Hi! Our student team needs one robot for the design-and-make course: a small wheeled robot that carries a table-tennis ball down a track, throws it over a wall and drives home again, all by itself. We'll only ever build this one, and we pay for it ourselves, so it has to be cheap.

The track is indoors and dry. First comes a bump 30 mm high, then a ramp that rises 100 mm and drops again, at 30 degrees on both sides. The wall is 300 mm high and stands about 3 m from the start. The robot has to stop short of it, get the ball over, and reverse home over the same obstacles. The whole run may take 30 s. The ball is a standard one, 40 to 40.6 mm across and 2.7 g, and it mustn't fall out on the way. At the start everything has to fit inside a 300 mm cube, ball holder included. That's a course rule, so there's no bargaining; after the start signal it may spread out. Keep it under 600 g.

The course makes everyone use the Arduino Uno as the controller (68.6 x 53.3 mm). We'll be changing its program between runs, so a USB plug 16 mm wide has to go in with the robot fully assembled. It runs on its own batteries. We want to swap those by hand, without tools, and nobody should be able to plug one in where it doesn't belong, because we will be in a hurry.

# The design

**What the track asks**

The first mass budget is 440 g. Adding up the parts gives nearer 490 g, so the drive sums use 0.5 kg.

- Time: 6 m in 30 s, with a few seconds for the throw, needs about 0.25 m/s. I plan to drive at 0.3 m/s.
- Ramp: 0.5 kg × 9.81 × sin 30° × 0.05 m wheel radius = 0.12 N m in all.
- Throw: the ball's underside must pass above 300 mm, from a robot that starts below 300 mm.

**The choices that shape the robot**

| Choice | Alternative | Why it loses | Taken |
|---|---|---|---|
| Wheel size | 65 mm | The gearmotors hang 12.75 mm below the axle, leaving 32.5 − 12.75 = 20 mm over a 30 mm bump | 100 mm, 37 mm clear |
| Driven wheels | Front pair only | On the slope they carry about a quarter of the weight and would need a friction of 0.5/0.27 = 1.9 | All four |
| Rear drive | One motor per wheel | A fourth motor and driver | One motor with a shaft out of both sides |
| Gearbox | 48:1 | Stall falls to 0.13 × 48/120 = 0.05 N m; the rear needs 0.07 | 120:1 |
| Throwing pivot | 100 mm up | With the arm upright the ball's centre is at 304 mm, so its underside hits the wall | 261 mm up |
| Supply | One pack for all | Motor starts draw 2.6 A, and the dip reaches the controller | Six AA cells for drives, a 9 V block for the controller |

**Four driven wheels from three motors**

The front gearmotors sit under the deck's edges. The third lies on the centre line under a 20 mm tongue, and its two wheels run in slots beside it. They are only 36 mm apart, so they scrub little when the front motors trim the heading.

At 80 rpm the free speed is 80/60 × π × 0.1 = 0.42 m/s. With a friction of 0.8 the front pair can pass on 0.27 × 4.9 N × 0.8 × 0.05 = 0.05 N m on the slope. The rear motor gives the other 0.07 N m. That is above its steady 0.04 but below its 0.13 N m stall, and each slope lasts about a second. Climbing home in reverse, the front pair carries most of the weight and gives up to 0.06 N m each.

At the ramp's crest the edge comes to 50/cos 30° − 77 × tan 30° = 13 mm below the axle line, midway between the axles. The deck, screw ends and leads there stay above that line. The gearmotors, away from the middle, hang at most 12.75 mm below it.

Each wheel has two discs cemented behind it. This 9 mm hub stands 1 mm past the shaft's 8 mm flats, so a flanged screw clamps it against the shoulder.

**Lifting the ball above the wall before it leaves**

At rest the arm lies level, pointing rearward, and the cup's rim is at 261 + 1 + 31 = 293 mm. Swung upright, the arm holds the ball's centre at 261 + 204 = 465 mm. A 9 g servo gives 0.06 N m steadily, and the loaded arm, held level, needs 9.81 × (0.004 × 0.204 + 0.0035 × 0.093) = 0.011 N m for ball and cup and the two sticks. It turns at 500°/s, so the ball leaves at 8.7 × 0.204 = 1.8 m/s. It can fall 145 mm before its underside reaches the wall's height, which takes 0.17 s and 0.31 m. The robot must therefore stop with its front wheels within about 0.25 m of the wall's far edge.

An ultrasonic sensor 165 mm up looks over the 100 mm ramp and finds the wall. Its posts are 34 mm apart, so the USB plug passes the left one with 0.9 mm to spare.

**A mast of two crossed sticks**

The upper stick shows its flat side to the servo. The lower one stands flat across the robot. Turned the other way, its 8 mm tenon would leave under 1 mm of wood on each side in the 10 mm stiffeners below the deck. The price is that it bends across its 2 mm thickness:

- Stress at the deck: 180 N mm / 6.7 mm³ = 27 MPa. At the root of the halving slot it is 180/5.1 = 35 MPa, if the upper stick shared nothing. Beech bears about 100 MPa.
- Flex: 180 × 75 / (12,000 × 6.7) = 0.17 rad, almost 10° at servo stall.

The deck and three stiffeners form a socket 9 mm deep, filled with epoxy.

**Materials and processes for a single robot**

Tooling can't pay for one robot, so the made pieces are cut from sheet or printed, and the driver board is etched.

| Piece | Material | Process | What that asks of the shape |
|---|---|---|---|
| Deck, wheels, hub discs | Acrylic, 3 mm | Laser | Flat; 1 mm radii at spokes and wheel slots; thick hubs built from discs |
| Posts, crosspiece, mast, arm, stiffeners | Beech, 2 mm | Laser | Grain lengthwise; slots and tenons instead of screws |
| Treads | Natural rubber, 1 mm | Laser, wrapped | Straight strip with a butt seam |
| Cup | Card, 0.3 mm | Laser, folded | One blank |
| Battery cradle | PETG | Filament printing | Prints on its floor; sloped barbs need no supports |
| Horn seat | PETG | Filament printing | Flat glue face down; pilot holes drilled |
| Cell guards | PETG | Filament printing | Flat, three layers of 0.2 mm |
| Driver board | FR4 | Etched, soldered | Two copper layers |

Polypropylene would be tougher for the deck, but glue holds badly on it and most pieces are glued there. Gearmotors, servo, sensor, controller, holder, connectors and screws are bought.

**Battery plugs that can't be swapped**

Every motor case is fixed to the chassis, so no cable crosses a moving joint. The six motor leads come up through one slot, 24 x 7 mm, with their plugs on. The three motor plugs are alike, so each plug and its socket are to get a dot of paint in the same colour, which isn't in the model yet. The servo's lead runs down the mast and the sensor's down a post.

The pack has a 2.5 mm pitch plug and the block a 1.5 mm one. The pack's plug, 5.8 x 4.15 mm, can't enter the block's socket, 3.5 x 2.5 mm. The block's contacts lie 1 mm closer together than the pack's pins, so they can't both meet them. The plugs in the controller each lack one pin, where a peg blocks the socket. A two-pole switch cuts both batteries.

In a plain holder, an AA cell that goes in backwards is charged by the other five, and it can leak or burst. So a printed guard, 0.6 mm thick, is glued on each plus contact. A cell's plus nub, at least 1 mm high, slides into the guard's 6.5 mm slot and reaches the contact. The flat end of a reversed cell is wider than the slot and stops 0.6 mm short, so the pack gives no current until the cell is turned round.

**Order of assembly and service**

1. Glue stiffeners and gearmotors under the deck.
2. Screw down driver board, controller and cradle.
3. Glue in posts and lower mast, then add crosspiece, sensor, upper mast and servo.
4. Push on the wheels and screw them tight.
5. Plug in the leads, glue the guards into the AA holder, fill it and snap in the batteries.
6. Hold the servo at its rest pulse, fit the horn level, and screw the arm on from behind.

Two screws free the arm, so the horn can be reset. Hot-melt on motors, servo and sensor peels off for repair.

**Check against the brief**

| Target | Verdict |
|---|---|
| 300 mm cube at the start | Met by the robot with its ball holder: 284 x 164 x 293 mm; on a level arm a loaded ball reaches 303 mm, so the controller's program, which the model doesn't include, must hold the arm 5° below level until the start signal, which brings the ball's top down to 303 − 204 × sin 5° = 285 mm |
| Under 600 g | Met: about 490 g by adding up |
| 30 mm bump | Clearance met, 37 mm; climbing open: the treads need more grip before it is tested |
| 100 mm ramp, 30° | Torque and crest clearance met; grip and balance to be tested |
| Stop short of the wall | To be tested |
| Ball over 300 mm | To be tested; 0.31 m of flight above the wall's height |
| Reverse home | Not shown; no part measures the heading, so the motors' trim has to be found on the track |
| Ball stays in on the way | Rim just over 10 mm above the ball's middle; to be tested at speed |
| 30 s | To be tested; 6 m at 0.3 m/s is 20 s, plus the throw and the slower ramp |
| USB access | Met, 0.9 mm beside the post |
| Batteries by hand, no mix-up | No tools and no swapped battery plugs: met; a reversed AA cell stops 0.6 mm short of its contact; pull-out force to be tested |
| Cheap | Not costed; the parts have to be priced before they are ordered |

Trade-offs, of which the first two stay open:

- The bump must be taken at driving speed, both ways. From rest against it the treads slip, and that speed is worth only 0.3²/(2 × 9.81) = 5 mm of lift. A tread with more grip must be chosen, for a bump whose profile the team has yet to give.
- With the nose downhill, on the way out and home, balance is tight. The centre of mass lies an estimated 60 mm behind the front axle and 80 mm up, which leaves 60 − 80 × tan 30° = 14 mm before the robot tips, so the program spreads every start and stop over 0.3 s. That is 1 m/s²; on the slope the robot tips at 9.81 × (60 × cos 30° − 80 × sin 30°)/80 = 1.5 m/s². Weighing the finished robot, level and tilted, must confirm the estimate before the first run; if the margin is smaller, the battery cradle moves rearward.
- The mast flexes, so the program eases the start of the sweep.
- The ball leaves 38 mm left of the middle.
- Nose down on the ramp, the sensor sees the floor, so the program reads it only after a set driving time, to be found on the track.

design.py (build123d, millimetres) builds the pieces and their assembly, and ends with product, the parts list, where each made piece names the folder of its shop programs. Its other words: bodies: what moves as one, the first standing still; joins: how the copies of a body hold; joints: a tree, each at 0 in the pose drawn; flexible: thin and springy; couples: gears, screws, belts and cables; rolls: how it runs on the floor; cables: drawn only; order: each copy with the way it comes from, and how far; show: about six seconds of the product at work; along: threaded on before the wire is fixed; in_place: wound, tied or threaded where it sits; yearly: how many are made in a year; spec: the ratings, loads, sizes and flows of such a product; drives: what moves each axis; tools: tool points with their payload. Part 1 of 2:

FILE: design.py
"""Wheeled catapult robot: three gearmotors under a flat deck, a range sensor on two posts, and a servo that throws a ball from a craft-stick mast.

x runs rearward from the front axle, y to the robot's right, z up from the floor.
"""

import math
from collections import namedtuple
from functools import cache

from build123d import *


# Sheet stock
SHEET = 3  # black acrylic: deck, wheels, hub discs
STICK_L, STICK_W, STICK_T = 125, 10, 2
PLAY = 0.3  # in mortises and halving slots
CORNER_R = 1  # loaded inside corners of acrylic, and corners that a hand meets

# Wheels
WHEEL_D, WHEELBASE = 100, 154
RIM_W, SPOKE_W, SPOKES, HUB_D = 5, 5, 3, 10  # the rim's width includes the tread
TREAD_T, TREAD_GAP = 1, 0.1  # anti-slip strip and its butt seam
BORE_PLAY = 0.1  # the hub pushes onto the shaft's flats
HUB_DISCS = 2  # cemented behind each wheel: the hub bears on the shaft's shoulder and stands 1 mm past its end, so that the screw clamps it
WHEEL_SCREW_D, WHEEL_SCREW_L, WHEEL_SCREW_HEAD_D, WHEEL_SCREW_HEAD_H, FLANGE_D, FLANGE_T = 2.3, 6, 4, 2, 7, 0.6
AXLE_Z = WHEEL_D / 2

# TT gearmotor: the shaft is its z axis, the motor lies toward +x
TT_NOSE, TT_BACK, TT_W, TT_T, TT_WALL, TT_NOSE_R, TT_SPLIT = 11.2, 25, 22.5, 18.8, 1.2, 5, 1.5
TT_SHAFT, TT_FLAT, TT_OUT, TT_FLAT_L, TT_END_HOLE, TT_END_HOLE_L = 5.4, 3.7, 9, 8, 1.8, 6
TT_STUB_END, TT_GEAR_END, TT_AXLE_L = -1.7, 5.3, 22  # inner ends of the shaft's two halves, and the steel axle that joins them
TT_HOLE, TT_HOLE_X, TT_HOLE_PITCH = 3, 20.5, 17.5
TT_EYE_X, TT_EYE_W = 14.3, 5
TT_LUG_X, TT_LUG_L, TT_LUG_W, TT_LUG_H = 22, 4, 8, 1.5
TT_CRADLE_END, TT_CRADLE_W, TT_CRADLE_T = 37.5, 19.2, 17.4
TT_HOOK_X, TT_HOOK_L, TT_HOOK_W = 31.2, 2.6, 5.4
TT_STRAP_X, TT_STRAP_W, TT_STRAP_T = 27.5, 9.5, 0.6
TT_SCREW_X, TT_SCREW_PITCH, TT_SCREW_D, TT_SCREW_L = 22.6, 10.4, 2, 12
TT_MODULE, TT_PIN_D = 0.5, 2
TT_STAGES = (9, 25), (10, 38), (12, 36), (10, 38)  # pinion and wheel from the motor on, 120:1
TT_PIN_X = TT_MODULE * sum(TT_STAGES[1]) / 2
TT_ROOM = TT_T / 2 - TT_WALL
TT_TIP = TT_T / 2 + TT_OUT
TT_SHOULDER = TT_TIP - TT_FLAT_L

# Size 130 brushed motor: its front face is z = 0, the can lies toward +z
MOTOR_X, MOTOR_D, MOTOR_FLAT, CAN_L, CAN_WALL, CAP_L, CAP_BOSS_D, CAP_BOSS_L = 26.3, 20.1, 15.1, 20, 0.5, 5, 10, 2
MOTOR_SHAFT_D, MOTOR_SHAFT_OUT, PINION_L = 2, 9.3, 4
ROTOR_D, ROTOR_Z, ROTOR_L, COMMUTATOR_D = 13.2, 5, 9, 3.6
TAG_PITCH, TAG_Z, TAG_TIP = 12, 22, 10.5  # solder tags

# Moulded teeth, in modules
PRESSURE_ANGLE, ADDENDUM, DEDENDUM, SHIFT, BACKLASH = math.radians(20), 0.85, 1.15, 0.3, 0.15
RUN = 0.06  # play of a gear or shaft in its bearing

# Deck
DECK_L, DECK_W, DECK_FRONT = 160, 140, -8
SLOT_L, SLOT_W, TONGUE_W = 50, 20, 20
WIRE_SLOT_X, WIRE_SLOT_L, WIRE_SLOT_W = 62, 24, 7  # the motor leads come up here with their plugs on
DECK_Z = AXLE_Z + TT_W / 2
DECK_TOP = DECK_Z + SHEET
MOTOR_Y = (DECK_W - TT_T) / 2

# Posts, mast and arm
TENON_W, TENON_L = 8, SHEET + STICK_T
STIFFENER_L = DECK_W - 2 * TT_T - PLAY  # spaces the front gearmotors
MAST_STIFFENERS, MAST_PLAY = 3, 0.15  # with the deck they make the mast's socket, 9 mm deep
POST_X, POST_PITCH, POST_L = -4.5, 34, 95.5  # a USB-B plug 16 mm wide passes the left post
CROSS_H, CROSS_TOP = 20, 155
MAST_X, LOWER_MAST_L, MAST_LAP = 9, 98, 23
PIVOT_Z, ARM_TAIL, ARM_LAP, ARM_REACH = 261, 25, 14, 204
POST_FACE = POST_X - STICK_T / 2
UPPER_MAST_Z = DECK_TOP + LOWER_MAST_L - MAST_LAP

CARD, CUP_W, CUP_R, CUP_H, BAND_H = 0.3, 41.5, 10, 31, 22
SLING_W, SLING_R = 20, 5
SLING_LAP, BAND_GAP = 8, 0.2  # the sling's end is glued over the band's seam

# Micro servo: the output is its z axis, the ears' underside z = 0, the long end lies toward -x
SERVO_L, SERVO_W, SERVO_AX, SERVO_UP, SERVO_DOWN, SERVO_WALL, SERVO_FLOOR = 22.2, 11.8, 5.8, 6.8, 15.9, 0.8, 3
EARS_L, EAR_T, EAR_PITCH, EAR_HOLE, EAR_SLIT = 32.3, 2.5, 27.8, 2, 1.3
COLLAR_D, COLLAR_H, BUMP_D = 11.4, 4, 5.6
SPLINE_D, SPLINE_TEETH, SPLINE_H = 4.8, 21, 3
HORN_REACH, HORN_HUB_D, HORN_T, HORN_TOP, HORN_SCREW_D = 16, 7.2, 1.5, 16, 2
HORN_HOLES, HORN_FIXING = (6, 8, 10, 12, 14), 12  # from the axis; one hole of each arm is drilled out for a screw
ARM_SCREW_D, ARM_SCREW_L, ARM_SCREW_PILOT = 1.7, 5, 1.4  # they go in from behind and free the arm from the horn
SEAT_REACH, SEAT_T, SEAT_RIM, SEAT_PLAY = 19, 4, 1.2, 0.1  # the horn's seat on the back of the arm
SERVO_STAGES = (9, 47, 0.2), (10, 38, 0.25), (8, 32, 0.3), (7, 23, 0.4)  # pinion, wheel and module, 261:1
SERVO_PIN_D, POT_SHAFT_D, POT_SHAFT_FLAT, POT_SHAFT_TOP, POT_W, POT_H = 1, 1.2, 0.9, 8.5, 8.4, 5
SERVO_MOTOR_D, SERVO_MOTOR_FLAT, SERVO_MOTOR_L, SERVO_CAP_L, SERVO_SHAFT_D = 9.6, 8, 11.5, 1.4, 0.8
SERVO_SCREW_D, SERVO_SCREW_L, SERVO_SCREW_IN, SERVO_LEAD_Z = 1, 18, 1.2, -12
SERVO_MID = SERVO_AX - SERVO_L / 2
SERVO_PIN_X = -SERVO_STAGES[1][2] * sum(SERVO_STAGES[1][:2]) / 2
SERVO_MOTOR_X = SERVO_PIN_X - SERVO_STAGES[0][2] * sum(SERVO_STAGES[0][:2]) / 2
SERVO_SCREWS = [(SERVO_MID + i * (SERVO_L / 2 - SERVO_SCREW_IN), j * (SERVO_W / 2 - SERVO_SCREW_IN)) for i in (-1, 1) for j in (-1, 1)]
SPLINE_TOP = SERVO_UP + COLLAR_H + SPLINE_H
SERVO_Y = -STICK_T / 2 - SERVO_DOWN
ARM_Y = SERVO_Y - HORN_TOP - SEAT_T - STICK_T / 2

# Boards and headers
PCB_T, PITCH, PIN_W, HEADER_H, JUMPER_H, JUMPER_PIN, PIN_TAIL = 1.6, 2.54, 0.64, 8.5, 14, 6, 3  # 2.54 mm pin headers
CONTACT_W = 0.6  # between the leaves of a contact, before a pin spreads them

# HC-SR04 sensor: its back is z = 0, it looks along +z
SENSOR_L, SENSOR_H, SENSOR_CAN_D, SENSOR_CAN_L, SENSOR_CAN_PITCH = 45, 20, 16, 12, 26
SENSOR_PIN_OUT = 2.9  # the angled pins lie this far behind the board
SENSOR_KEY_W, SENSOR_KEY_H = 1, 2.4  # ribs on the plug: turned round, they meet the crosspiece

# Arduino Uno R3: measured from the corner by its power jack
UNO_X, UNO_Y, UNO_L, UNO_W = 20.5, -69, 68.6, 53.3
UNO_HOLES = (14, 2.5), (15.2, 50.8), (66, 7.6), (66, 35.6)
UNO_NEAR_ROW, UNO_FAR_ROW = PITCH, 20 * PITCH
UNO_HEADERS = {"power": (11 * PITCH, UNO_NEAR_ROW, 8), "analog": (20 * PITCH, UNO_NEAR_ROW, 6), "signal": (7.4 * PITCH, UNO_FAR_ROW, 10), "drive": (18 * PITCH, UNO_FAR_ROW, 8)}  # first pin, row, pins
UNO_KEYS = {"power": 3, "signal": 2, "drive": 6}
UNO_WIRED = {"power": (6, 7), "signal": (4, 5, 8), "drive": (0, 1, 2, 3, 4, 5)}  # GND and VIN; pins 13, 12 and 9; pins 7 to 2
UNO_JACK, UNO_USB, UNO_CHIP, UNO_ICSP, UNO_RESET = (5.3, 7.7), (1.9, 38.1), (46.4, 16.4), (64.9, 27.9), (6.4, 49.4)
UNO_CRYSTAL, UNO_USB_CHIP, UNO_USB_ICSP = (18.9, 26.2), (19.9, 34.5), (18.3, 46)
UNO_CAPS = (18.4, 9.1), (25.5, 9.1)
UNO_LAMPS = (27.9, 34.5), (27.9, 36.8), (27.9, 42.2), (58.9, 36.8)
UNO_SCREWS = [(UNO_X + x, UNO_Y + y) for x, y in UNO_HOLES[2:]]  # the two holes that have room for an M3 head
UNO_WINDOWS = [(36.8, 3, 20.5, 3), (57.2, 3, 15.5, 3), (41.2, UNO_FAR_ROW, 48, 3), (*UNO_CHIP, 36, 10), (*UNO_ICSP, 5.5, 7.5), (6, UNO_USB[1], 9, 16), (*UNO_CRYSTAL, 8, 3)]  # x, y and size of the deck's openings for solder tails
UNO_SIDE_WINDOWS = (7.5, 5.7, 11, 8), (UNO_USB_ICSP[0], 47.8, 8, 9)  # these run into the left gearmotor's seat and the long window
UNO_TOP = DECK_TOP + PCB_T

# 9 V block (IEC 6LR61), standing on its narrow side on the deck beside the controller
BLOCK_X, BLOCK_Y, BLOCK_W, BLOCK_T, BLOCK_CASE, BLOCK_L, BLOCK_R = 30.5, -4, 26.5, 17.5, 46.2, 48.5, 2.2
SNAP_PITCH, SNAP_STUD, SNAP_SOCKET = 12.7, 5.8, 8.6
SNAP_T, SNAP_DEPTH, SNAP_GRIP, CLIP_L, CLIP_W, CLIP_T = 0.5, 1.5, 0.04, 21, 10, 0.8  # snap clip with an insulating back
BLOCK_Z = DECK_TOP + BLOCK_W / 2

# Holder for six AA cells (IEC LR6), which lie along its z axis
PACK_X, PACK_Y, PACK_W, PACK_H, PACK_L, PACK_R, PACK_WALL, PACK_LIFT = 74, 38, 46, 29.5, 58, 8, 2, 5.5
PACK_NOTCH = 2
CELL_D, CELL_L, CELL_PITCH, CELL_BED_D, CONTACT_T = 14.3, 50.3, 15, 14.7, 0.4
CELL_LIP, SPRING_WIRE, SPRING_PRESS = 3, 0.6, 0.3
GUARD_W, GUARD_SLOT, GUARD_T = 10, 6.5, 0.6  # thinner than a cell's nub is high, with a slot narrower than its flat end
PACK_ROOM = PACK_L / 2 - PACK_WALL - CONTACT_T
CELLS = [(i * CELL_PITCH, j * CELL_PITCH / 2, j * (-1) ** abs(i)) for j in (-1, 1) for i in (-1, 0, 1)]  # place, and the way of the plus end
PACK_Z = DECK_TOP + PACK_LIFT + PACK_H / 2

# Battery cradle: block and pack each snap in from above between two fingers, and pull out by hand
CRADLE_PLAY, CRADLE_FLOOR, CRADLE_FLOOR_X, CRADLE_EAR_D = 0.2, 2, 67, 9
FENCE_T, FENCE_H, BLOCK_FINGER_X, BLOCK_FINGER_W = 2.4, 8, 45, 26
LEDGE_L, LEDGE_W, PACK_FINGER_T, FINGER_TIP = PACK_W - 2 * PACK_R, 4, 2.8, 1.2  # the fingers taper; each bends by about 6 N, at 7 MPa
BLOCK_BARB, BLOCK_BARB_ANGLE, PACK_BARB, PACK_BARB_ANGLE, BARB_LEAD_IN, BARB_PLAY = 0.6, 35, 0.8, 45, 30, 0.1  # angles from upright
LIP_X, LIP_L, LIP_REACH = 34, 6, 1.5  # holds down the controller's front end
CRADLE_SCREWS = [(BLOCK_X - 6.5, BLOCK_Y), *[(PACK_X + 4, PACK_Y + y) for y in (-18, 18)]]

# M3 screws (ISO 7045), lock nuts (ISO 10511) and washers (ISO 7089)
M3, M3_HOLE, M3_L, M3_HEAD_D, M3_HEAD_H, NUT_AF, NUT_H, LOCK_NUT_H = 3, 3.4, 10, 5.6, 2.4, 5.5, 2.4, 4
WASHER_BORE, WASHER_D, WASHER_T = 3.2, 7, 0.5

# Driver board, measured from its front left corner; it does the work of a breadboard with the motor drivers
BOARD_X, BOARD_Y, BOARD_L, BOARD_W, BOARD_R, BOARD_HOLE = 12, 8, 45, 61, 2, 3.2
BOARD_HOLES = (7.5, 4), (41, 4), (41, 38)
BOARD_SCREWS = [(BOARD_X + x, BOARD_Y + y) for x, y in BOARD_HOLES]
TAIL_WINDOW = 3  # width of the deck's opening under a row of solder tails
Series = namedtuple("Series", "pitch end width offset height wall floor mated hole pin")
XH = Series(2.5, 2.45, 5.75, 0.525, 7, 0.8, 2, 9.8, 1, 0.64)  # JST XH
PH = Series(2, 1.95, 4.5, 0.55, 6, 0.5, 1.8, 8, 0.75, 0.5)  # JST PH: no battery plug fits a motor's socket
ZH = Series(1.5, 1.5, 3.5, 0.45, 4.5, 0.5, 1, 5.6, 0.7, 0.5)  # JST ZH, for the block's clip alone: the two batteries' plugs can't be swapped
SOCKETS = {  # x, y, angle, series, pins
    "left": (29.5, 18.5, 90, PH, 2), "rear": (29.5, 25.5, 90, PH, 2), "right": (29.5, 32.5, 90, PH, 2),
    "pack": (16, 56, 90, XH, 2), "block": (20, 18.75, 90, ZH, 2), "servo": (20, 28.5, 90, XH, 3), "sensor": (20, 40.75, 90, XH, 4),
    "controller": (25.75, 11.5, 0, XH, 5), "drive": (27, 4.5, 0, XH, 6)}
SWITCH_AT, SWITCH_L, SWITCH_W, SWITCH_H, SWITCH_PITCH, SWITCH_ROWS, SWITCH_HOLE = (30, 52.5), 12.7, 11.4, 8, 4.7, 4.8, 1.6
LEVER_L, LEVER_W, LEVER_H, LEVER_TRAVEL = 4, 3, 4, 4

WIRE_D, PACK_WIRE_D, RIBBON_D = 1.2, 1.4, 1.1  # 26 and 24 AWG hook-up wire, and a core of the servo's lead
BLOCK_WIRE_D = 1  # thin-walled 26 AWG, as a ZH contact takes it
ON = (Align.CENTER, Align.CENTER, Align.MIN)
UNDER = (Align.CENTER, Align.CENTER, Align.MAX)
AHEAD = (Align.MIN, Align.CENTER)


def row(count, pitch):
    """Evenly spaced places about 0."""
    return [(k - (count - 1) / 2) * pitch for k in range(count)]


def flatted(diameter, flats, plane=Plane.XY):
    """A circle with two flats, square to y."""
    with BuildSketch(plane) as outline:
        Circle(diameter / 2)
        Rectangle(diameter + 1, flats, mode=Mode.INTERSECT)
    return outline.sketch


# ---------------------------------------------------------------- made pieces


def make_deck():
    with BuildPart() as deck:
        with BuildSketch() as plan:
            with Locations((DECK_FRONT, 0)):
                Rectangle(DECK_L, DECK_W, align=AHEAD)
            with Locations(*[(DECK_FRONT + DECK_L - SLOT_L, y) for y in row(2, TONGUE_W + SLOT_W)]):
                RectangleRounded(2 * SLOT_L, SLOT_W, CORNER_R, align=AHEAD, mode=Mode.SUBTRACT)
            fillet(plan.vertices().group_by(Axis.X)[0] + plan.vertices().group_by(Axis.X)[-1], CORNER_R)
            with Locations(*[(POST_X, y) for y in row(2, POST_PITCH)]):
                Rectangle(STICK_T + PLAY, TENON_W + PLAY, mode=Mode.SUBTRACT)
            with Locations((MAST_X, 0)):
                Rectangle(STICK_T + MAST_PLAY, STICK_W + MAST_PLAY, mode=Mode.SUBTRACT)
            with Locations((WHEELBASE - TT_LUG_X, 0), *[(TT_LUG_X, y) for y in row(2, 2 * MOTOR_Y)]):  # locate the gearmotors
                Rectangle(TT_LUG_L + PLAY, TT_LUG_W + PLAY, mode=Mode.SUBTRACT)
            with Locations(*BOARD_SCREWS, *UNO_SCREWS, *CRADLE_SCREWS):
                Circle(M3_HOLE / 2, mode=Mode.SUBTRACT)
            with Locations((WIRE_SLOT_X, BOARD_Y + SOCKETS["rear"][1])):
                SlotOverall(WIRE_SLOT_L, WIRE_SLOT_W, rotation=90, mode=Mode.SUBTRACT)
            for x, y, length, width in (*UNO_WINDOWS, *UNO_SIDE_WINDOWS):
                with Locations((UNO_X + x, UNO_Y + y)):
                    RectangleRounded(length, width, CORNER_R, mode=Mode.SUBTRACT)
            for x, y, angle, series, pins in SOCKETS.values():
                with Locations((BOARD_X + x, BOARD_Y + y)):
                    SlotCenterToCenter((pins - 1) * series.pitch, TAIL_WINDOW, rotation=angle, mode=Mode.SUBTRACT)
            with Locations((BOARD_X + SWITCH_AT[0], BOARD_Y + SWITCH_AT[1])):
                RectangleRounded(SWITCH_ROWS + TAIL_WINDOW + 0.5, 2 * SWITCH_PITCH + TAIL_WINDOW + 0.5, CORNER_R, mode=Mode.SUBTRACT)
        extrude(amount=SHEET)
    return deck.part


def make_wheel():
    inside = WHEEL_D / 2 - RIM_W
    with BuildPart() as wheel:
        with BuildSketch() as face:
            Circle(WHEEL_D / 2 - TREAD_T)
            Circle(inside, mode=Mode.SUBTRACT)
            Circle(HUB_D / 2)
            with PolarLocations(0, SPOKES):
                Rectangle(inside + 1, SPOKE_W, align=AHEAD)
            fillet([v for v in face.vertices() if math.hypot(v.X, v.Y) < inside + 0.1], CORNER_R)
        extrude(amount=SHEET)
        extrude(flatted(TT_SHAFT + BORE_PLAY, TT_FLAT + BORE_PLAY), amount=SHEET, mode=Mode.SUBTRACT)  # TT gearmotor shaft
    return wheel.part


def make_hub_disc():
    with BuildPart() as disc:
        with BuildSketch():
            Circle(HUB_D / 2)
        extrude(amount=SHEET)
        extrude(flatted(TT_SHAFT + BORE_PLAY, TT_FLAT + BORE_PLAY), amount=SHEET, mode=Mode.SUBTRACT)  # TT gearmotor shaft
    return disc.part


def make_tread():
    with BuildPart() as tread:
        with BuildSketch():
            Circle(WHEEL_D / 2)
            Circle(WHEEL_D / 2 - TREAD_T, mode=Mode.SUBTRACT)
            Rectangle(WHEEL_D, TREAD_GAP, align=AHEAD, mode=Mode.SUBTRACT)
        extrude(amount=SHEET)
    return tread.part


def stick(length, tenon=0, lap=0):
    """A craft stick along +x with a round tip. Its foot is round too, or has a tenon of that length behind x = 0; a halving slot takes half the lap from the tip."""
    with BuildSketch() as outline:
        with Locations((length / 2, 0)):
            SlotOverall(length, STICK_W)
        if tenon:
            Rectangle(STICK_W, STICK_W, align=AHEAD)
            Rectangle(2 * tenon, TENON_W)
        if lap:
            with Locations((length, 0)):
                Rectangle(lap, STICK_T + PLAY, mode=Mode.SUBTRACT)
    return outline.sketch


def make_sensor_post():
    with BuildPart() as post:
        extrude(stick(POST_L, tenon=TENON_L), amount=STICK_T)
    return post.part


def make_lower_mast():
    """It passes the deck at its full width; its shoulders stop on the stiffeners."""
    with BuildPart() as mast:
        extrude(stick(SHEET + LOWER_MAST_L, tenon=MAST_STIFFENERS * STICK_T, lap=MAST_LAP), amount=STICK_T)
    return mast.part


def make_upper_mast():
    with BuildPart() as mast:
        extrude(stick(STICK_L, lap=MAST_LAP), amount=STICK_T)
    return mast.part


def make_arm_stick():
    with BuildPart() as arm:
        extrude(stick(STICK_L, lap=ARM_LAP), amount=STICK_T)
    return arm.part


def make_crosspiece():
    with BuildPart() as crosspiece:
        with BuildSketch():
            Rectangle(POST_PITCH + STICK_W, CROSS_H)
        extrude(amount=STICK_T)
    return crosspiece.part


def stiffener(mortises, play):
    """A stick that lies across the deck's underside and deepens its mortises."""
    with BuildSketch() as outline:
        Rectangle(STICK_W, STIFFENER_L)
        with Locations(*mortises):
            Rectangle(STICK_T + play, TENON_W + play, mode=Mode.SUBTRACT)
    return outline.sketch


def make_post_stiffener():
    with BuildPart() as bar:
        extrude(stiffener([(POST_X - DECK_FRONT - STICK_W / 2, y) for y in row(2, POST_PITCH)], PLAY), amount=STICK_T)
    return bar.part


def make_mast_stiffener():
    with BuildPart() as bar:
        extrude(stiffener([(0, 0)], MAST_PLAY), amount=STICK_T)
    return bar.part


def horn_outline(z, play=0):
    """The horn's two arms, along y."""
    root, tip = HORN_HUB_D / 2 - 0.3 + play, 2 + play
    with BuildSketch(Plane.XY.offset(z)) as arms:
        Polygon((root, 0), (tip, HORN_REACH - 2), (-tip, HORN_REACH - 2), (-root, 0), align=None)
        with Locations((0, HORN_REACH - 2)):
            Circle(tip)
        mirror(about=Plane.XZ)
        Circle(HORN_HUB_D / 2 + play)
    return arms.sketch


def make_horn_seat():
    """Glued to the back of the arm, flush with its tail and edges; the pocket centres and clocks the horn."""
    with BuildPart() as seat:
        with BuildSketch():
            with Locations((0, (ARM_TAIL - SEAT_REACH) / 2)):
                SlotOverall(ARM_TAIL + SEAT_REACH, STICK_W, rotation=90)
        extrude(amount=SEAT_T + SEAT_RIM)
        extrude(horn_outline(SEAT_T, SEAT_PLAY), amount=SEAT_RIM, dir=(0, 0, 1), mode=Mode.SUBTRACT)  # micro servo's double horn
        with GridLocations(0, 2 * HORN_FIXING, 1, 2):
            Hole(ARM_SCREW_PILOT / 2)
    return seat.part


def fingers(middle, gap, root_t, barb, barb_z, angle):
    """Two upright fingers that face each other across a gap and taper above the fence; each barb's underside passes the gap's edge at barb_z."""
    inner, tip = gap / 2 + CRADLE_PLAY, gap / 2 - barb
    rise = 1 / math.tan(math.radians(angle))
    tip_z = barb_z + barb * rise
    top = tip_z + (inner - tip) / math.tan(math.radians(BARB_LEAD_IN))
    with BuildSketch(Plane(middle, x_dir=(0, 1, 0), z_dir=(1, 0, 0))) as pair:
        Polygon((inner, 0), (inner + root_t, 0), (inner + root_t, FENCE_H), (inner + FINGER_TIP, top), (inner, top), (tip, tip_z), (inner, barb_z - CRADLE_PLAY * rise), align=None)
        mirror(about=Plane.YZ)
    return pair.sketch


def make_battery_cradle():
    block, pack = (BLOCK_X + BLOCK_CASE / 2, BLOCK_Y, 0), (PACK_X, PACK_Y, 0)
    bay = BLOCK_CASE + 2 * CRADLE_PLAY, BLOCK_T + 2 * CRADLE_PLAY  # IEC 6LR61
    span, rib = PACK_L + 2 * (CRADLE_PLAY + PACK_FINGER_T), PACK_NOTCH - 2 * CRADLE_PLAY
    fence_y, lip_y = BLOCK_Y - bay[1] / 2 - FENCE_T, UNO_Y + UNO_W - LIP_REACH
    lip_z = PCB_T + 0.1 + LIP_REACH
    with BuildPart() as cradle:
        with BuildSketch():  # floor under the pack, and an ear before the block
            with Locations((CRADLE_FLOOR_X, PACK_Y)):
                Rectangle(PACK_X + LEDGE_L / 2 - CRADLE_FLOOR_X, span, align=AHEAD)
            with Locations((CRADLE_SCREWS[0][0] - CRADLE_EAR_D / 2, BLOCK_Y)):
                SlotOverall(2 * CRADLE_EAR_D, CRADLE_EAR_D, align=AHEAD)
        extrude(amount=CRADLE_FLOOR)
        with BuildSketch():  # fence round the block
            with Locations(block):
                RectangleRounded(bay[0] + 2 * FENCE_T, bay[1] + 2 * FENCE_T, CORNER_R)
        extrude(amount=FENCE_H)
        with Locations(block):
            Box(*bay, FENCE_H, align=ON, mode=Mode.SUBTRACT)
        with Locations((BLOCK_X + BLOCK_CASE, BLOCK_Y, CRADLE_FLOOR)):  # gap for the snap clip
            Box(3 * FENCE_T, CLIP_W + 2, FENCE_H, align=ON, mode=Mode.SUBTRACT)
        corner_z = BLOCK_W - BLOCK_R * (1 - math.tan(math.radians(BLOCK_BARB_ANGLE / 2)))  # these barbs lie on the block's rounded edges
        extrude(fingers((BLOCK_FINGER_X, BLOCK_Y, 0), BLOCK_T, FENCE_T, BLOCK_BARB, corner_z + BARB_PLAY, BLOCK_BARB_ANGLE), amount=BLOCK_FINGER_W / 2, both=True)
        with BuildSketch():  # ledges under the holder's end walls
            with Locations(pack):
                Rectangle(LEDGE_L, span)
                Rectangle(LEDGE_L, PACK_L - 2 * LEDGE_W, mode=Mode.SUBTRACT)
        extrude(amount=PACK_LIFT)
        clasp = fingers(pack, PACK_L, PACK_FINGER_T, PACK_BARB, PACK_LIFT + PACK_H - PACK_NOTCH + BARB_PLAY, PACK_BARB_ANGLE)
        extrude(clasp, amount=LEDGE_L / 2, both=True)
        with Locations((PACK_X, PACK_Y, PACK_LIFT)):
            Box(LEDGE_L, PACK_L + 2 * CRADLE_PLAY, 2 * PACK_H, align=ON, mode=Mode.SUBTRACT)
            with GridLocations(CELL_PITCH, PACK_L + CRADLE_PLAY - LEDGE_W, 2, 2):  # ribs in the holder's lower notches
                Box(rib, LEDGE_W + CRADLE_PLAY, PACK_NOTCH - CRADLE_PLAY, align=ON)
        for x in row(2, CELL_PITCH):  # barbs in its upper notches
            extrude(Pos(x, 0) * clasp, amount=rib / 2, both=True)
        with BuildSketch(Plane.YZ.offset(LIP_X)):
            Polygon((fence_y, lip_z - (fence_y - lip_y)), (fence_y, FENCE_H), (lip_y, FENCE_H), (lip_y, lip_z), align=None)
        extrude(amount=LIP_L / 2, both=True)
        with Locations(*CRADLE_SCREWS):
            Hole(M3_HOLE / 2)
    return cradle.part


def make_cup():
    """One folded blank: a band with its seam at +y, and a sling that hangs from the band's other side."""
    with BuildPart() as cup:
        with BuildSketch(Plane.XY.offset(CUP_H - BAND_H)):
            RectangleRounded(CUP_W, CUP_W, CUP_R)
            RectangleRounded(CUP_W - 2 * CARD, CUP_W - 2 * CARD, CUP_R - CARD, mode=Mode.SUBTRACT)
            with Locations((0, CUP_W / 2)):
                Rectangle(BAND_GAP, 4 * CARD, mode=Mode.SUBTRACT)
        extrude(amount=BAND_H)
        with BuildSketch(Plane.YZ):
            with Locations((-CARD / 2, CUP_H)):
                RectangleRounded(CUP_W - CARD, 2 * CUP_H, SLING_R)
                RectangleRounded(CUP_W - 3 * CARD, 2 * (CUP_H - CARD), SLING_R - CARD, mode=Mode.SUBTRACT)
            Rectangle(2 * CUP_W, 2 * (CUP_H - BAND_H + SLING_LAP), mode=Mode.INTERSECT)
        extrude(amount=SLING_W / 2, both=True)
    return cup.part


def make_cell_guard():
    """Glued on a plus contact of the AA holder: a cell's nub slides into the slot, the flat end of a reversed cell can't."""
    with BuildPart() as guard:
        with BuildSketch():
            Rectangle(GUARD_W, GUARD_W)
            Circle(GUARD_SLOT / 2, mode=Mode.SUBTRACT)
            Rectangle(GUARD_SLOT, GUARD_W, align=(Align.CENTER, Align.MIN), mode=Mode.SUBTRACT)
        extrude(amount=GUARD_T / 2, both=True)
    return guard.part


def make_driver_board():
    with BuildPart() as board:
        with BuildSketch():
            RectangleRounded(BOARD_L, BOARD_W, BOARD_R, align=(Align.MIN, Align.MIN))
        extrude(amount=PCB_T)
        with Locations(*BOARD_HOLES):
            Hole(BOARD_HOLE / 2)
        for x, y, angle, series, pins in SOCKETS.values():
            with Locations(Location((x, y), angle)):
                with GridLocations(series.pitch, 0, pins, 1):
                    Hole(series.hole / 2)
        with Locations(SWITCH_AT):
            with GridLocations(SWITCH_ROWS, SWITCH_PITCH, 2, 3):
                Hole(SWITCH_HOLE / 2)
    return board.part


# ---------------------------------------------------------------- gears and small motors of the bought drives


def gear_outline(teeth, module, shift, z, turn):
    """Involute teeth on the plane at z, with the middle of one at the angle turn."""
    pitch_r, step = teeth * module / 2, 2 * math.pi / teeth
    radii = [pitch_r + module * (shift + rise) for rise in (-DEDENDUM, 0, ADDENDUM)]
    involute = lambda angle: math.tan(angle) - angle
    half = lambda r: (math.pi / 2 + 2 * shift * math.tan(PRESSURE_ANGLE) - BACKLASH) / teeth + involute(PRESSURE_ANGLE) - involute(math.acos(min(pitch_r * math.cos(PRESSURE_ANGLE) / r, 1)))
    flank = lambda middle, side: [(r * math.cos(middle + side * half(r)), r * math.sin(middle + side * half(r)), z) for r in radii]
    edges = []
    for middle in (math.radians(turn) + k * step for k in range(teeth)):
        rising, falling = flank(middle, -1), flank(middle, 1)[::-1]
        edges += [Edge.make_three_point_arc(*rising), Edge.make_line(rising[-1], falling[0]), Edge.make_three_point_arc(*falling), Edge.make_line(falling[-1], flank(middle + step, -1)[0])]
    return Face(Wire(edges))


def pinion_outline(teeth, module, z, mate):
    """A pinion with a tooth toward its mate, which lies at that angle."""
    return gear_outline(teeth, module, SHIFT, z, mate)


def wheel_outline(teeth, module, z, mate):
    """A gear wheel with a gap toward its mate."""
    return gear_outline(teeth, module, -SHIFT, z, mate + 180 / teeth)


def armature(diameter, z):
    """A three-pole lamination."""
    with BuildSketch(Plane.XY.offset(z)) as sheet:
        Circle(diameter / 2)
        Circle(0.44 * diameter, mode=Mode.SUBTRACT)
        with PolarLocations(diameter / 2, 3, 60):
            Rectangle(0.3 * diameter, 0.14 * diameter, mode=Mode.SUBTRACT)
        Circle(0.17 * diameter)
        with PolarLocations(0, 3):
            Rectangle(0.46 * diameter, 0.16 * diameter, align=AHEAD)
    return sheet.sketch


def magnet_pair(outer, inner, width, z):
    """Two arc magnets."""
    with BuildSketch(Plane.XY.offset(z)) as arcs:
        Circle(outer / 2)
        Circle(inner / 2, mode=Mode.SUBTRACT)
        Rectangle(outer + 1, width, mode=Mode.INTERSECT)
    return arcs.sketch


# ---------------------------------------------------------------- TT gearmotor, bought whole


@cache
def gearmotor_housing():
    """Both shells as one, before they are parted."""
    middle, length = (TT_BACK - TT_NOSE) / 2, TT_BACK + TT_NOSE
    holes, screws = [(TT_HOLE_X, y) for y in row(2, TT_HOLE_PITCH)], [(TT_SCREW_X, y) for y in row(2, TT_SCREW_PITCH)]
    motor_face = Plane((MOTOR_X, 0, 0), x_dir=(0, 1, 0), z_dir=(1, 0, 0))
    with BuildPart() as housing:
        with Locations((middle, 0)):
            Box(length, TT_W, TT_T)
        fillet(housing.edges().filter_by(Axis.Z).group_by(Axis.X)[0], TT_NOSE_R)
        chamfer(housing.edges().group_by(Axis.Z)[0] + housing.edges().group_by(Axis.Z)[-1], 0.4)
        with BuildSketch(Plane.YZ.offset(TT_BACK)):  # cheeks that hold the motor
            RectangleRounded(TT_CRADLE_W, TT_CRADLE_T, 1.5)
        extrude(amount=TT_CRADLE_END - TT_BACK)
        with Locations((TT_HOOK_X, 0)):  # hooks for the strap
            Box(TT_HOOK_L, TT_HOOK_W, TT_CRADLE_T + 2)
        with Locations((TT_LUG_X, 0)):
            Box(TT_LUG_L, TT_W + 2 * TT_LUG_H, TT_LUG_W)
        with BuildSketch():  # eye on the nose
            with Locations((-TT_EYE_X - TT_EYE_W / 2, 0)):
                RectangleRounded(2 * TT_EYE_W, TT_EYE_W, 1, align=AHEAD)
        extrude(amount=TT_SPLIT, both=True)
        with BuildSketch(mode=Mode.PRIVATE) as room:
            with Locations((middle, 0)):
                RectangleRounded(length - 2 * TT_WALL, TT_W - 2 * TT_WALL, TT_NOSE_R - TT_WALL)
            with Locations(*holes):
                Circle(TT_HOLE / 2 + 1, mode=Mode.SUBTRACT)
            with Locations(*screws):
                Circle(TT_SCREW_D, mode=Mode.SUBTRACT)
        extrude(room.faces().sort_by(SortBy.AREA)[-1], amount=TT_ROOM, both=True, mode=Mode.SUBTRACT)
        with Locations((TT_PIN_X, 0, -TT_ROOM)):  # seat of the crown gear
            Cylinder(2.2, 2, align=ON)
        with Locations((TT_PIN_X, 0, TT_T / 2)):  # peg over the gear pin
            Cylinder(2, 1.5, align=ON)
        with Locations((TT_PIN_X, 0)):
            Cylinder(TT_PIN_D / 2, TT_T - 1, mode=Mode.SUBTRACT)
        extrude(flatted(MOTOR_D, MOTOR_FLAT, motor_face), amount=CAN_L, mode=Mode.SUBTRACT)
        with Locations(motor_face):
            Cylinder(3.1, 6, mode=Mode.SUBTRACT)
        Hole((TT_SHAFT + RUN) / 2)
        with Locations(*holes, (-TT_EYE_X, 0)):
            Hole(TT_HOLE / 2)
        with Locations(*[(x, y, TT_T / 2) for x, y in screws]):
            CounterBoreHole(TT_SCREW_D / 2, 1.75, 1.4, TT_SCREW_L + 2.5)
    return housing.part


def make_gearmotor_base():
    with BuildPart() as base:
        add(gearmotor_housing())
        split(bisect_by=Plane.XY.offset(TT_SPLIT), keep=Keep.BOTTOM)
    return base.part


def make_gearmotor_lid():
    with BuildPart() as lid:
        add(gearmotor_housing())
        split(bisect_by=Plane.XY.offset(TT_SPLIT), keep=Keep.TOP)
    return lid.part


def small_screw(diameter, length, head_d, head_h):
    """A cross-recess pan head screw with its shank toward -z."""
    with BuildPart() as screw:
        Cylinder(head_d / 2, head_h, align=ON)
        fillet(screw.edges().sort_by(Axis.Z)[-1], 0.45 * head_h)
        Cylinder(diameter / 2, length, align=UNDER)
        chamfer(screw.edges().sort_by(Axis.Z)[0], 0.12 * diameter)
        with Locations((0, 0, head_h)):
            with PolarLocations(0, 2, angular_range=180):
                Box(0.55 * head_d, 0.13 * head_d, 1.2 * head_h, mode=Mode.SUBTRACT)
    return screw.part


def make_gearmotor_screw():
    return small_screw(TT_SCREW_D, TT_SCREW_L, 3.4, 1.3)


def make_gearmotor_pin():
    with BuildPart() as pin:
        Cylinder(TT_PIN_D / 2, TT_T - 1)
    return pin.part


def make_gearmotor_strap():
    end = MOTOR_X + CAN_L + CAP_L + CAP_BOSS_L
    with BuildPart() as strap:
        with BuildSketch(Plane.XZ):
            with Locations((end / 2, 0)):
                RectangleRounded(end + 2 * TT_STRAP_T, TT_CRADLE_T + 2 * TT_STRAP_T, 2 + TT_STRAP_T)
                RectangleRounded(end, TT_CRADLE_T, 2, mode=Mode.SUBTRACT)
            Rectangle(2 * TT_STRAP_X, 2 * TT_T, mode=Mode.SUBTRACT)
        extrude(amount=TT_STRAP_W / 2, both=True)
        with Locations((TT_HOOK_X, 0)):
            Box(TT_HOOK_L + 0.1, TT_HOOK_W + 0.2, 2 * TT_T, mode=Mode.SUBTRACT)
    return strap.part


@cache
def output_shaft():
    """Both halves of the output shaft as one, before they are parted."""
    with BuildPart() as shaft:
        Cylinder(TT_SHAFT / 2, 2 * TT_TIP)
        chamfer(shaft.edges().filter_by(GeomType.CIRCLE), 0.3)
        with Locations(*[(x, 0, z) for x in row(2, TT_FLAT + 2) for z in row(2, 2 * TT_TIP)]):  # flats for the wheels
            Box(2, TT_SHAFT, 2 * TT_FLAT_L, mode=Mode.SUBTRACT)
        with Locations((0, 0, RUN - TT_ROOM)):  # thrust collar
            Cylinder(3.5, 1, align=ON)
        Cylinder(TT_PIN_D / 2, TT_AXLE_L, mode=Mode.SUBTRACT)
        with Locations((0, 0, TT_TIP), (0, 0, -TT_TIP)):
            Cylinder(TT_END_HOLE / 2, 2 * TT_END_HOLE_L, mode=Mode.SUBTRACT)
    return shaft.part


def make_gearmotor_shaft():
    with BuildPart() as shaft:
        add(output_shaft())
        split(bisect_by=Plane.XY.offset(TT_GEAR_END), keep=Keep.TOP)
    return shaft.part


def make_gearmotor_stub():
    with BuildPart() as stub:
        add(output_shaft())
        split(bisect_by=Plane.XY.offset(TT_STUB_END), keep=Keep.BOTTOM)
    return stub.part


def make_gearmotor_axle():
    """The second gear runs on its middle; shaft and stub are pressed onto its ends, whose knurls are left plain."""
    with BuildPart() as axle:
        Cylinder(TT_PIN_D / 2, TT_AXLE_L)
    return axle.part


def make_gearmotor_output_gear():
    with BuildPart() as gear:
        extrude(wheel_outline(TT_STAGES[3][1], TT_MODULE, TT_GEAR_END, 0), amount=TT_ROOM - RUN - TT_GEAR_END)
        Hole(TT_SHAFT / 2)
    return gear.part


def make_gearmotor_third_gear():
    with BuildPart() as gear:
        extrude(wheel_outline(TT_STAGES[2][1], TT_MODULE, 3, 180), amount=2)
        extrude(pinion_outline(TT_STAGES[3][0], TT_MODULE, 5, 180), amount=TT_ROOM - RUN - 5)
        with Locations((0, 0, 3)):
            Cylinder(2, 2.1, align=UNDER)
        Hole((TT_PIN_D + RUN) / 2)
    return gear.part


def make_gearmotor_second_gear():
    with BuildPart() as gear:
        extrude(wheel_outline(TT_STAGES[1][1], TT_MODULE, -1.5, 0), amount=2)
        extrude(pinion_outline(TT_STAGES[2][0], TT_MODULE, 0.5, 0), amount=4.6)
        Hole((TT_PIN_D + RUN) / 2)
    return gear.part


def make_gearmotor_crown_gear():
    pinion, teeth = TT_STAGES[0]
    radius, root = teeth * TT_MODULE / 2, -TT_MODULE * (pinion / 2 + SHIFT + DEDENDUM)
    with BuildPart() as tooth:
        with BuildSketch(Plane.YZ.offset(radius - 0.3)):
            with Locations((0, root)):
                Trapezoid(0.85, 0.85, 68, align=(Align.CENTER, Align.MIN))
        extrude(amount=1.1)
    with BuildPart() as gear:
        with Locations((0, 0, root)):
            Cylinder(radius + 1, 1.2, align=UNDER)
            Cylinder(2, TT_ROOM + root - 2 - RUN, align=UNDER)
        with PolarLocations(0, teeth, 180 / teeth):
            add(tooth.part)
        extrude(pinion_outline(TT_STAGES[1][0], TT_MODULE, root, 180), amount=0.8 - root)
        Hole((TT_PIN_D + RUN) / 2)
    return gear.part


def make_motor_can():
    with BuildPart() as can:
        extrude(flatted(MOTOR_D, MOTOR_FLAT), amount=CAN_L)
        extrude(flatted(MOTOR_D - 2 * CAN_WALL, MOTOR_FLAT - 2 * CAN_WALL, Plane.XY.offset(CAN_WALL)), amount=CAN_L, mode=Mode.SUBTRACT)
        Cylinder(3.05, 3)  # front bush
        Hole((MOTOR_SHAFT_D + RUN) / 2)
    return can.part


def make_motor_magnets():
    with BuildPart() as magnets:
        extrude(magnet_pair(MOTOR_D - 2 * CAN_WALL, ROTOR_D + 0.8, 11, ROTOR_Z - 1.5), amount=ROTOR_L + 3)
    return magnets.part


def brush_outline():
    """Two leaf springs that run from the solder tags to the commutator."""
    tag, touch, leaf = TAG_PITCH / 2, COMMUTATOR_D / 2 + 0.01, 0.3
    with BuildSketch(Plane.XY.offset(TAG_Z - 1)) as leaves:
        Polygon((tag - leaf / 2, TAG_TIP), (tag - leaf / 2, 5), (touch, 1), (touch, -2), (touch + leaf, -2), (touch + leaf, 0.9), (tag + leaf / 2, 4.9), (tag + leaf / 2, TAG_TIP), align=None)
        mirror(about=Plane.YZ)
    return leaves.sketch


def make_motor_brushes():
    with BuildPart() as brushes:
        extrude(brush_outline(), amount=2, dir=(0, 0, 1))
    return brushes.part


def make_motor_end_cap():
    with BuildPart() as cap:
        extrude(flatted(MOTOR_D, MOTOR_FLAT, Plane.XY.offset(CAN_L)), amount=CAP_L)
        chamfer(cap.edges().group_by(Axis.Z)[-1], 0.8)
        with Locations((0, 0, CAN_L + CAP_L)):
            Cylinder(CAP_BOSS_D / 2, CAP_BOSS_L, align=ON)
        extrude(flatted(MOTOR_D - 3, MOTOR_FLAT - 3, Plane.XY.offset(CAN_L)), amount=CAP_L - 1.5, mode=Mode.SUBTRACT)
        extrude(brush_outline(), amount=2, dir=(0, 0, 1), mode=Mode.SUBTRACT)
        Hole((MOTOR_SHAFT_D + RUN) / 2)
    return cap.part


def make_motor_rotor():
    with BuildPart() as rotor:
        with Locations((0, 0, -MOTOR_SHAFT_OUT)):
            Cylinder(MOTOR_SHAFT_D / 2, MOTOR_SHAFT_OUT + CAN_L + CAP_L + CAP_BOSS_L - 0.3, align=ON)
        extrude(armature(ROTOR_D, ROTOR_Z), amount=ROTOR_L)
        with Locations((0, 0, 1.5 + RUN)):  # thrust sleeve
            Cylinder(1.6, 1, align=ON)
        with Locations((0, 0, CAN_L + CAP_L - 1.5 - RUN)):
            Cylinder(COMMUTATOR_D / 2, 6, align=UNDER)
    return rotor.part


def make_motor_windings():
    with BuildPart() as coil:
        with BuildSketch(Plane.YZ.offset(0.18 * ROTOR_D)):
            with Locations((0, ROTOR_Z + ROTOR_L / 2)):
                RectangleRounded(0.4 * ROTOR_D, ROTOR_L + 3.6, 1.8)
                Rectangle(0.16 * ROTOR_D, ROTOR_L, mode=Mode.SUBTRACT)
        extrude(amount=0.2 * ROTOR_D)
    with BuildPart() as windings:
        with PolarLocations(0, 3):
            add(coil.part)
    return windings.part


def make_motor_pinion():
    with BuildPart() as pinion:
        extrude(pinion_outline(TT_STAGES[0][0], TT_MODULE, -MOTOR_SHAFT_OUT, -90), amount=PINION_L)
        Hole(MOTOR_SHAFT_D / 2, MOTOR_SHAFT_OUT)
    return pinion.part


# ---------------------------------------------------------------- micro servo, bought whole


@cache
def servo_case():
    """Lid, middle and floor as one, before they are parted."""
    top = SERVO_UP + COLLAR_H
    with BuildPart() as case:
        with BuildSketch(Plane.XY.offset(-SERVO_DOWN)):
            with Locations((SERVO_MID, 0)):
                RectangleRounded(SERVO_L, SERVO_W, 0.6)
        extrude(amount=SERVO_DOWN + SERVO_UP)
        with BuildSketch():
            with Locations((SERVO_MID, 0)):
                RectangleRounded(EARS_L, SERVO_W, 0.6)
                with GridLocations(EAR_PITCH, 0, 2, 1):
                    Circle(EAR_HOLE / 2, mode=Mode.SUBTRACT)
                with GridLocations(EARS_L, 0, 2, 1):
                    Rectangle(EARS_L - EAR_PITCH, EAR_SLIT, mode=Mode.SUBTRACT)
        extrude(amount=EAR_T)
        with BuildSketch(Plane.XY.offset(SERVO_UP)):
            Circle(COLLAR_D / 2)
            with Locations((SERVO_PIN_X, 0)):
                Circle(BUMP_D / 2)
        extrude(amount=COLLAR_H)
        with BuildSketch(mode=Mode.PRIVATE) as room:
            with Locations((SERVO_MID, 0)):
                Rectangle(SERVO_L - 2 * SERVO_WALL, SERVO_W - 2 * SERVO_WALL)
            with Locations(*SERVO_SCREWS):
                Circle(SERVO_SCREW_D, mode=Mode.SUBTRACT)
        extrude(room.sketch, amount=SERVO_UP - SERVO_WALL, mode=Mode.SUBTRACT)  # gear room
        extrude(room.sketch.moved(Pos(0, 0, -1)), amount=1 + SERVO_WALL - SERVO_DOWN, mode=Mode.SUBTRACT)  # motor room
        with BuildSketch():
            Circle(COLLAR_D / 2 - 0.7)
            with Locations((SERVO_PIN_X, 0)):
                Circle(BUMP_D / 2 - 0.7)
        extrude(amount=top - 1.1, mode=Mode.SUBTRACT)
        with Locations((0, 0, top)):
            Hole((SPLINE_D + RUN) / 2, 2)
        Cylinder((POT_SHAFT_D + RUN) / 2, 4, mode=Mode.SUBTRACT)
        with Locations((SERVO_MOTOR_X, 0)):
            Cylinder(1.2, 4, mode=Mode.SUBTRACT)
        with Locations((SERVO_PIN_X, 0, -0.8)):
            Cylinder(SERVO_PIN_D / 2, top + 0.4, align=ON, mode=Mode.SUBTRACT)
        with Locations(*[Location((x, y, -SERVO_DOWN), (180, 0, 0)) for x, y in SERVO_SCREWS]):
            CounterBoreHole(SERVO_SCREW_D / 2, 0.95, 0.7, SERVO_SCREW_L + 1.5)
        with Locations((SERVO_AX, 0, SERVO_LEAD_Z)):  # where the lead comes out
            Box(3, 3 * RIBBON_D + 0.6, RIBBON_D + 0.7, mode=Mode.SUBTRACT)
    return case.part


def make_servo_lid():
    with BuildPart() as lid:
        add(servo_case())
        split(bisect_by=Plane.XY, keep=Keep.TOP)
    return lid.part

def make_servo_middle():
    with BuildPart() as middle:
        add(servo_case())
        Box(2 * EARS_L, 2 * SERVO_W, SERVO_DOWN - SERVO_FLOOR, align=UNDER, mode=Mode.INTERSECT)
    return middle.part


def make_servo_floor():
    with BuildPart() as floor:
        add(servo_case())
        split(bisect_by=Plane.XY.offset(SERVO_FLOOR - SERVO_DOWN), keep=Keep.BOTTOM)
    return floor.part


def make_servo_screw():
    return small_screw(SERVO_SCREW_D, SERVO_SCREW_L, 1.8, 0.6)


def make_servo_pin():
    with BuildPart() as pin:
        with Locations((0, 0, -0.8)):
            Cylinder(SERVO_PIN_D / 2, SERVO_UP + COLLAR_H + 0.4, align=ON)
    return pin.part


def make_servo_motor():
    with BuildPart() as motor:
        extrude(flatted(SERVO_MOTOR_D, SERVO_MOTOR_FLAT), amount=SERVO_MOTOR_L - SERVO_CAP_L)
        extrude(flatted(SERVO_MOTOR_D - 0.6, SERVO_MOTOR_FLAT - 0.6, Plane.XY.offset(0.6)), amount=SERVO_MOTOR_L, mode=Mode.SUBTRACT)
        extrude(magnet_pair(SERVO_MOTOR_D - 0.3, 6.8, 5, 1.5), amount=6.5)
        Cylinder(1.2, 1, align=UNDER)  # front bush
        Hole((SERVO_SHAFT_D + RUN) / 2)
    return motor.part


def make_servo_motor_cap():
    with BuildPart() as cap:
        extrude(flatted(SERVO_MOTOR_D, SERVO_MOTOR_FLAT, Plane.XY.offset(SERVO_MOTOR_L - SERVO_CAP_L)), amount=SERVO_CAP_L)
        Hole((SERVO_SHAFT_D + RUN) / 2)
    return cap.part


def make_servo_rotor():
    with BuildPart() as rotor:
        with Locations((0, 0, -2.8)):
            Cylinder(SERVO_SHAFT_D / 2, SERVO_MOTOR_L + 2.6, align=ON)
        extrude(armature(6.4, 2.5), amount=4.5)
        with Locations((0, 0, SERVO_MOTOR_L - SERVO_CAP_L - RUN)):  # commutator
            Cylinder(0.8, 2, align=UNDER)
    return rotor.part


def make_servo_pinion():
    teeth, _, module = SERVO_STAGES[0]
    with BuildPart() as pinion:
        extrude(pinion_outline(teeth, module, -2.8, 90), amount=1.8 - RUN)
        Hole(SERVO_SHAFT_D / 2, 3)
    return pinion.part


def servo_gear(stage, wheel_mate, pinion_mate, heights, axle):
    """The wheel of one stage with the pinion of the next; heights are those of its hub, wheel, pinion and top."""
    (_, wheel, wheel_module), (pinion, _, pinion_module) = SERVO_STAGES[stage : stage + 2]
    hub, low, middle, top = heights
    with BuildPart() as gear:
        with Locations((0, 0, hub)):
            Cylinder(0.9, low - hub, align=ON)
        extrude(wheel_outline(wheel, wheel_module, low, wheel_mate), amount=middle - low)
        extrude(pinion_outline(pinion, pinion_module, middle, pinion_mate), amount=top - middle)
        Hole((axle + RUN) / 2)
    return gear.part


def make_servo_first_gear():
    return servo_gear(0, 180, 0, (RUN, 0.5, 1.6, 3.4), SERVO_PIN_D)


def make_servo_second_gear():
    return servo_gear(1, 180, 180, (RUN, 2, 3.3, 5.8), POT_SHAFT_D)


def make_servo_third_gear():
    return servo_gear(2, 0, 0, (3.4 + RUN, 3.8, 5.5, 9.7 - RUN), SERVO_PIN_D)


def make_servo_output():
    """The last wheel with its spline; it pushes onto the flats of the potentiometer's shaft."""
    _, teeth, module = SERVO_STAGES[3]
    with BuildPart() as output:
        extrude(wheel_outline(teeth, module, 5.8 + RUN, 180), amount=3.9 - 2 * RUN)
        with Locations((0, 0, SPLINE_TOP)):
            Cylinder(SPLINE_D / 2, 5, align=UNDER)
            with PolarLocations(SPLINE_D / 2, SPLINE_TEETH):
                Box(0.4, 0.3, 2 * (SPLINE_H - 0.5), mode=Mode.SUBTRACT)
            Hole(HORN_SCREW_D / 2, 4.5)
        extrude(flatted(POT_SHAFT_D, POT_SHAFT_FLAT), amount=POT_SHAFT_TOP, mode=Mode.SUBTRACT)
    return output.part


def make_servo_wiper():
    """The potentiometer's shaft with its wiper; the second gear slides down over the flats."""
    with BuildPart() as wiper:
        with Locations((0, 0, -5)):
            Cylinder(POT_SHAFT_D / 2, 10.8, align=ON)
        extrude(flatted(POT_SHAFT_D, POT_SHAFT_FLAT), amount=POT_SHAFT_TOP)
        with Locations((0, 0, -4)):
            Cylinder(3, 0.8, align=ON)
            Cylinder(1.2, 3 - RUN, align=ON)
    return wiper.part


def make_servo_potentiometer():
    """An open cup with the track on its floor; the case closes it."""
    with BuildPart() as pot:
        with BuildSketch(Plane.XY.offset(-1)):
            RectangleRounded(POT_W, POT_W, 2.5)
        extrude(amount=-POT_H)
        Hole(3.3, 4 + RUN)
        Hole((POT_SHAFT_D + RUN) / 2, 5.2)
        with Locations(*[(-3, y, -1 - POT_H) for y in row(3, 2.5)]):  # legs down to the board
            Box(0.3, 0.8, SERVO_MOTOR_L - POT_H, align=UNDER)
    return pot.part


def make_servo_board():
    top = -1 - SERVO_MOTOR_L
    with BuildPart() as board:
        with BuildSketch(Plane.XY.offset(top)):
            with Locations((SERVO_MID, 0)):
                RectangleRounded(SERVO_L - 3, SERVO_W - 3, 3)
        extrude(amount=-0.8)
        with Locations((-1, 0, top - 0.8)):  # control chip
            Box(5, 4, 1.4, align=UNDER)
        with Locations(*[(-8, y, top - 0.8) for y in row(2, 4)]):  # bridge transistors
            Box(3, 1.6, 1, align=UNDER)
    return board.part


def make_servo_horn():
    with BuildPart() as horn:
        extrude(horn_outline(HORN_TOP), amount=HORN_T, dir=(0, 0, -1))
        for reach in HORN_HOLES:
            with GridLocations(0, 2 * reach, 1, 2):
                Hole((ARM_SCREW_D + 0.1 if reach == HORN_FIXING else 1) / 2, HORN_TOP)
        with Locations((0, 0, HORN_TOP)):
            Cylinder(HORN_HUB_D / 2, HORN_TOP - SPLINE_TOP + SPLINE_H - 0.5, align=UNDER)
            CounterBoreHole(HORN_SCREW_D / 2 + 0.1, 2.1, 1.4)
        with BuildSketch(Plane.XY.offset(SPLINE_TOP)):
            Circle(SPLINE_D / 2)
            with PolarLocations(SPLINE_D / 2, SPLINE_TEETH):
                Rectangle(0.4, 0.3, mode=Mode.SUBTRACT)
        extrude(amount=-SPLINE_H, mode=Mode.SUBTRACT)
    return horn.part


def make_horn_screw():
    return small_screw(HORN_SCREW_D, 4.5, 3.8, 1.3)


# ---------------------------------------------------------------- sensor and controller, bought whole


def make_sensor_board():
    with BuildPart() as board:
        with BuildSketch():
            Rectangle(SENSOR_L, SENSOR_H)
            with GridLocations(SENSOR_L - 4, SENSOR_H - 3.5, 2, 2):
                Circle(0.9, mode=Mode.SUBTRACT)
        extrude(amount=PCB_T)
    return board.part


def make_sensor_cans():
    with BuildPart() as cans:
        with Locations(*[(x, 0, PCB_T) for x in row(2, SENSOR_CAN_PITCH)]):
            Cylinder(SENSOR_CAN_D / 2, SENSOR_CAN_L, align=ON)
        chamfer(cans.edges().group_by(Axis.Z)[-1], 0.4)
        with Locations(*[(x, 0, PCB_T + SENSOR_CAN_L) for x in row(2, SENSOR_CAN_PITCH)]):
            Hole(SENSOR_CAN_D / 2 - 1.5, 1.5)
        with BuildSketch(Plane.XY.offset(PCB_T)):  # crystal
            with Locations((0, 7)):
                SlotOverall(10, 4)
        extrude(amount=3.5)
    return cans.part


def make_sensor_screens():
    with BuildPart() as screens:
        with Locations(*[(x, 0, PCB_T + SENSOR_CAN_L - 1.5) for x in row(2, SENSOR_CAN_PITCH)]):
            Cylinder(SENSOR_CAN_D / 2 - 1.5, 0.8, align=ON)
    return screens.part


def make_sensor_chips():
    low = -SENSOR_H / 2
    with BuildPart() as chips:
        with Locations(*[(x, 2.5) for x in row(3, 13)]):
            Box(4, 9, 1.2, align=UNDER)
        with Locations((0, low + PITCH / 2)):  # angled header: 5 V, trigger, echo, ground
            Box(4 * PITCH, PITCH, SENSOR_PIN_OUT + 0.6, align=UNDER)
        with Locations(*[(x, low - JUMPER_PIN / 2, -SENSOR_PIN_OUT) for x in row(4, PITCH)]):
            Box(PIN_W, JUMPER_PIN, PIN_W)
    return chips.part


def uno_pins():
    return [(x + k * PITCH, y) for x, y, pins in UNO_HEADERS.values() for k in range(pins)]


def make_controller_board():
    step = UNO_L - PITCH
    with BuildPart() as board:
        with BuildSketch():
            Polygon((0, 0), (step, 0), (step, 2.5), (UNO_L, 5), (UNO_L, 38), (step, 40.5), (step, UNO_W - 1.5), (step - 1.5, UNO_W), (0, UNO_W), align=None)
            with Locations(*UNO_HOLES):
                Circle(1.6, mode=Mode.SUBTRACT)
        extrude(amount=-PCB_T)
    return board.part


def make_controller_sockets():
    """Headers, power jack, processor and the other black parts."""
    with BuildPart() as parts:
        for x, y, pins in UNO_HEADERS.values():
            with Locations((x + (pins - 1) * PITCH / 2, y)):
                Box(pins * PITCH, PITCH, HEADER_H, align=ON)
        with Locations(*[(x, y, HEADER_H) for x, y in uno_pins()]):
            Box(CONTACT_W, CONTACT_W, JUMPER_PIN + 0.5, align=UNDER, mode=Mode.SUBTRACT)
        with Locations(UNO_JACK):
            Box(14.2, 9, 6.5, align=ON)
            with Locations((-5.35, 0)):
                Box(3.5, 9, 11, align=ON)
            with Locations(Location((0, 0, 6.5), (0, -90, 0))):
                Cylinder(4, 14.2)
                with Locations((0, 0, -3)):
                    Cylinder(3.15, 11, align=ON, mode=Mode.SUBTRACT)
                    Cylinder(1, 8.5, align=ON)
        with Locations(UNO_CHIP):
            Box(35.6, 10, 3.5, align=ON)
            Box(34.6, 7, 7.5, align=ON)
        with Locations(UNO_ICSP):
            Box(2 * PITCH, 3 * PITCH, PITCH, align=ON)
        with Locations(UNO_USB_ICSP):
            Box(3 * PITCH, 2 * PITCH, PITCH, align=ON)
        with Locations((7.7, 17.5)):  # regulator
            Box(3.5, 6.5, 1.7, align=ON)
        with Locations((22.1, 3.3)):  # diode behind the jack
            Box(4.3, 2.6, 2.1, align=ON)
        with Locations(UNO_USB_CHIP):
            Box(5, 5, 1, align=ON)
    return parts.part


def make_controller_metal():
    """USB shell, capacitors, crystal, resonator, fuse, lamps and reset button."""
    with BuildPart() as parts:
        with Locations(UNO_USB):
            Box(16.2, 12, 10.9, align=ON)
            with Locations((-8.1, 0, 5.8)):
                Box(17, 8.5, 7.8, mode=Mode.SUBTRACT)
                with Locations((4.7, 0)):
                    Box(7.6, 5.6, 3.2)
        with Locations(*UNO_CAPS):
            Cylinder(3.15, 5.8, align=ON)
        with BuildSketch():
            with Locations(UNO_CRYSTAL):
                SlotOverall(11, 4.6)
        extrude(amount=3.6)
        with Locations((41.3, 24.9)):  # resonator
            Box(3.2, 1.3, 0.9, align=ON)
        with Locations((4, 27.6)):  # USB fuse
            Box(4.5, 3.2, 0.8, align=ON)
        with Locations(*UNO_LAMPS):
            Box(2, 1.25, 0.8, align=ON)
        with Locations(UNO_RESET):
            Box(6, 6, 2.5, align=ON)
            Cylinder(1.6, 3.8, align=ON)
    return parts.part
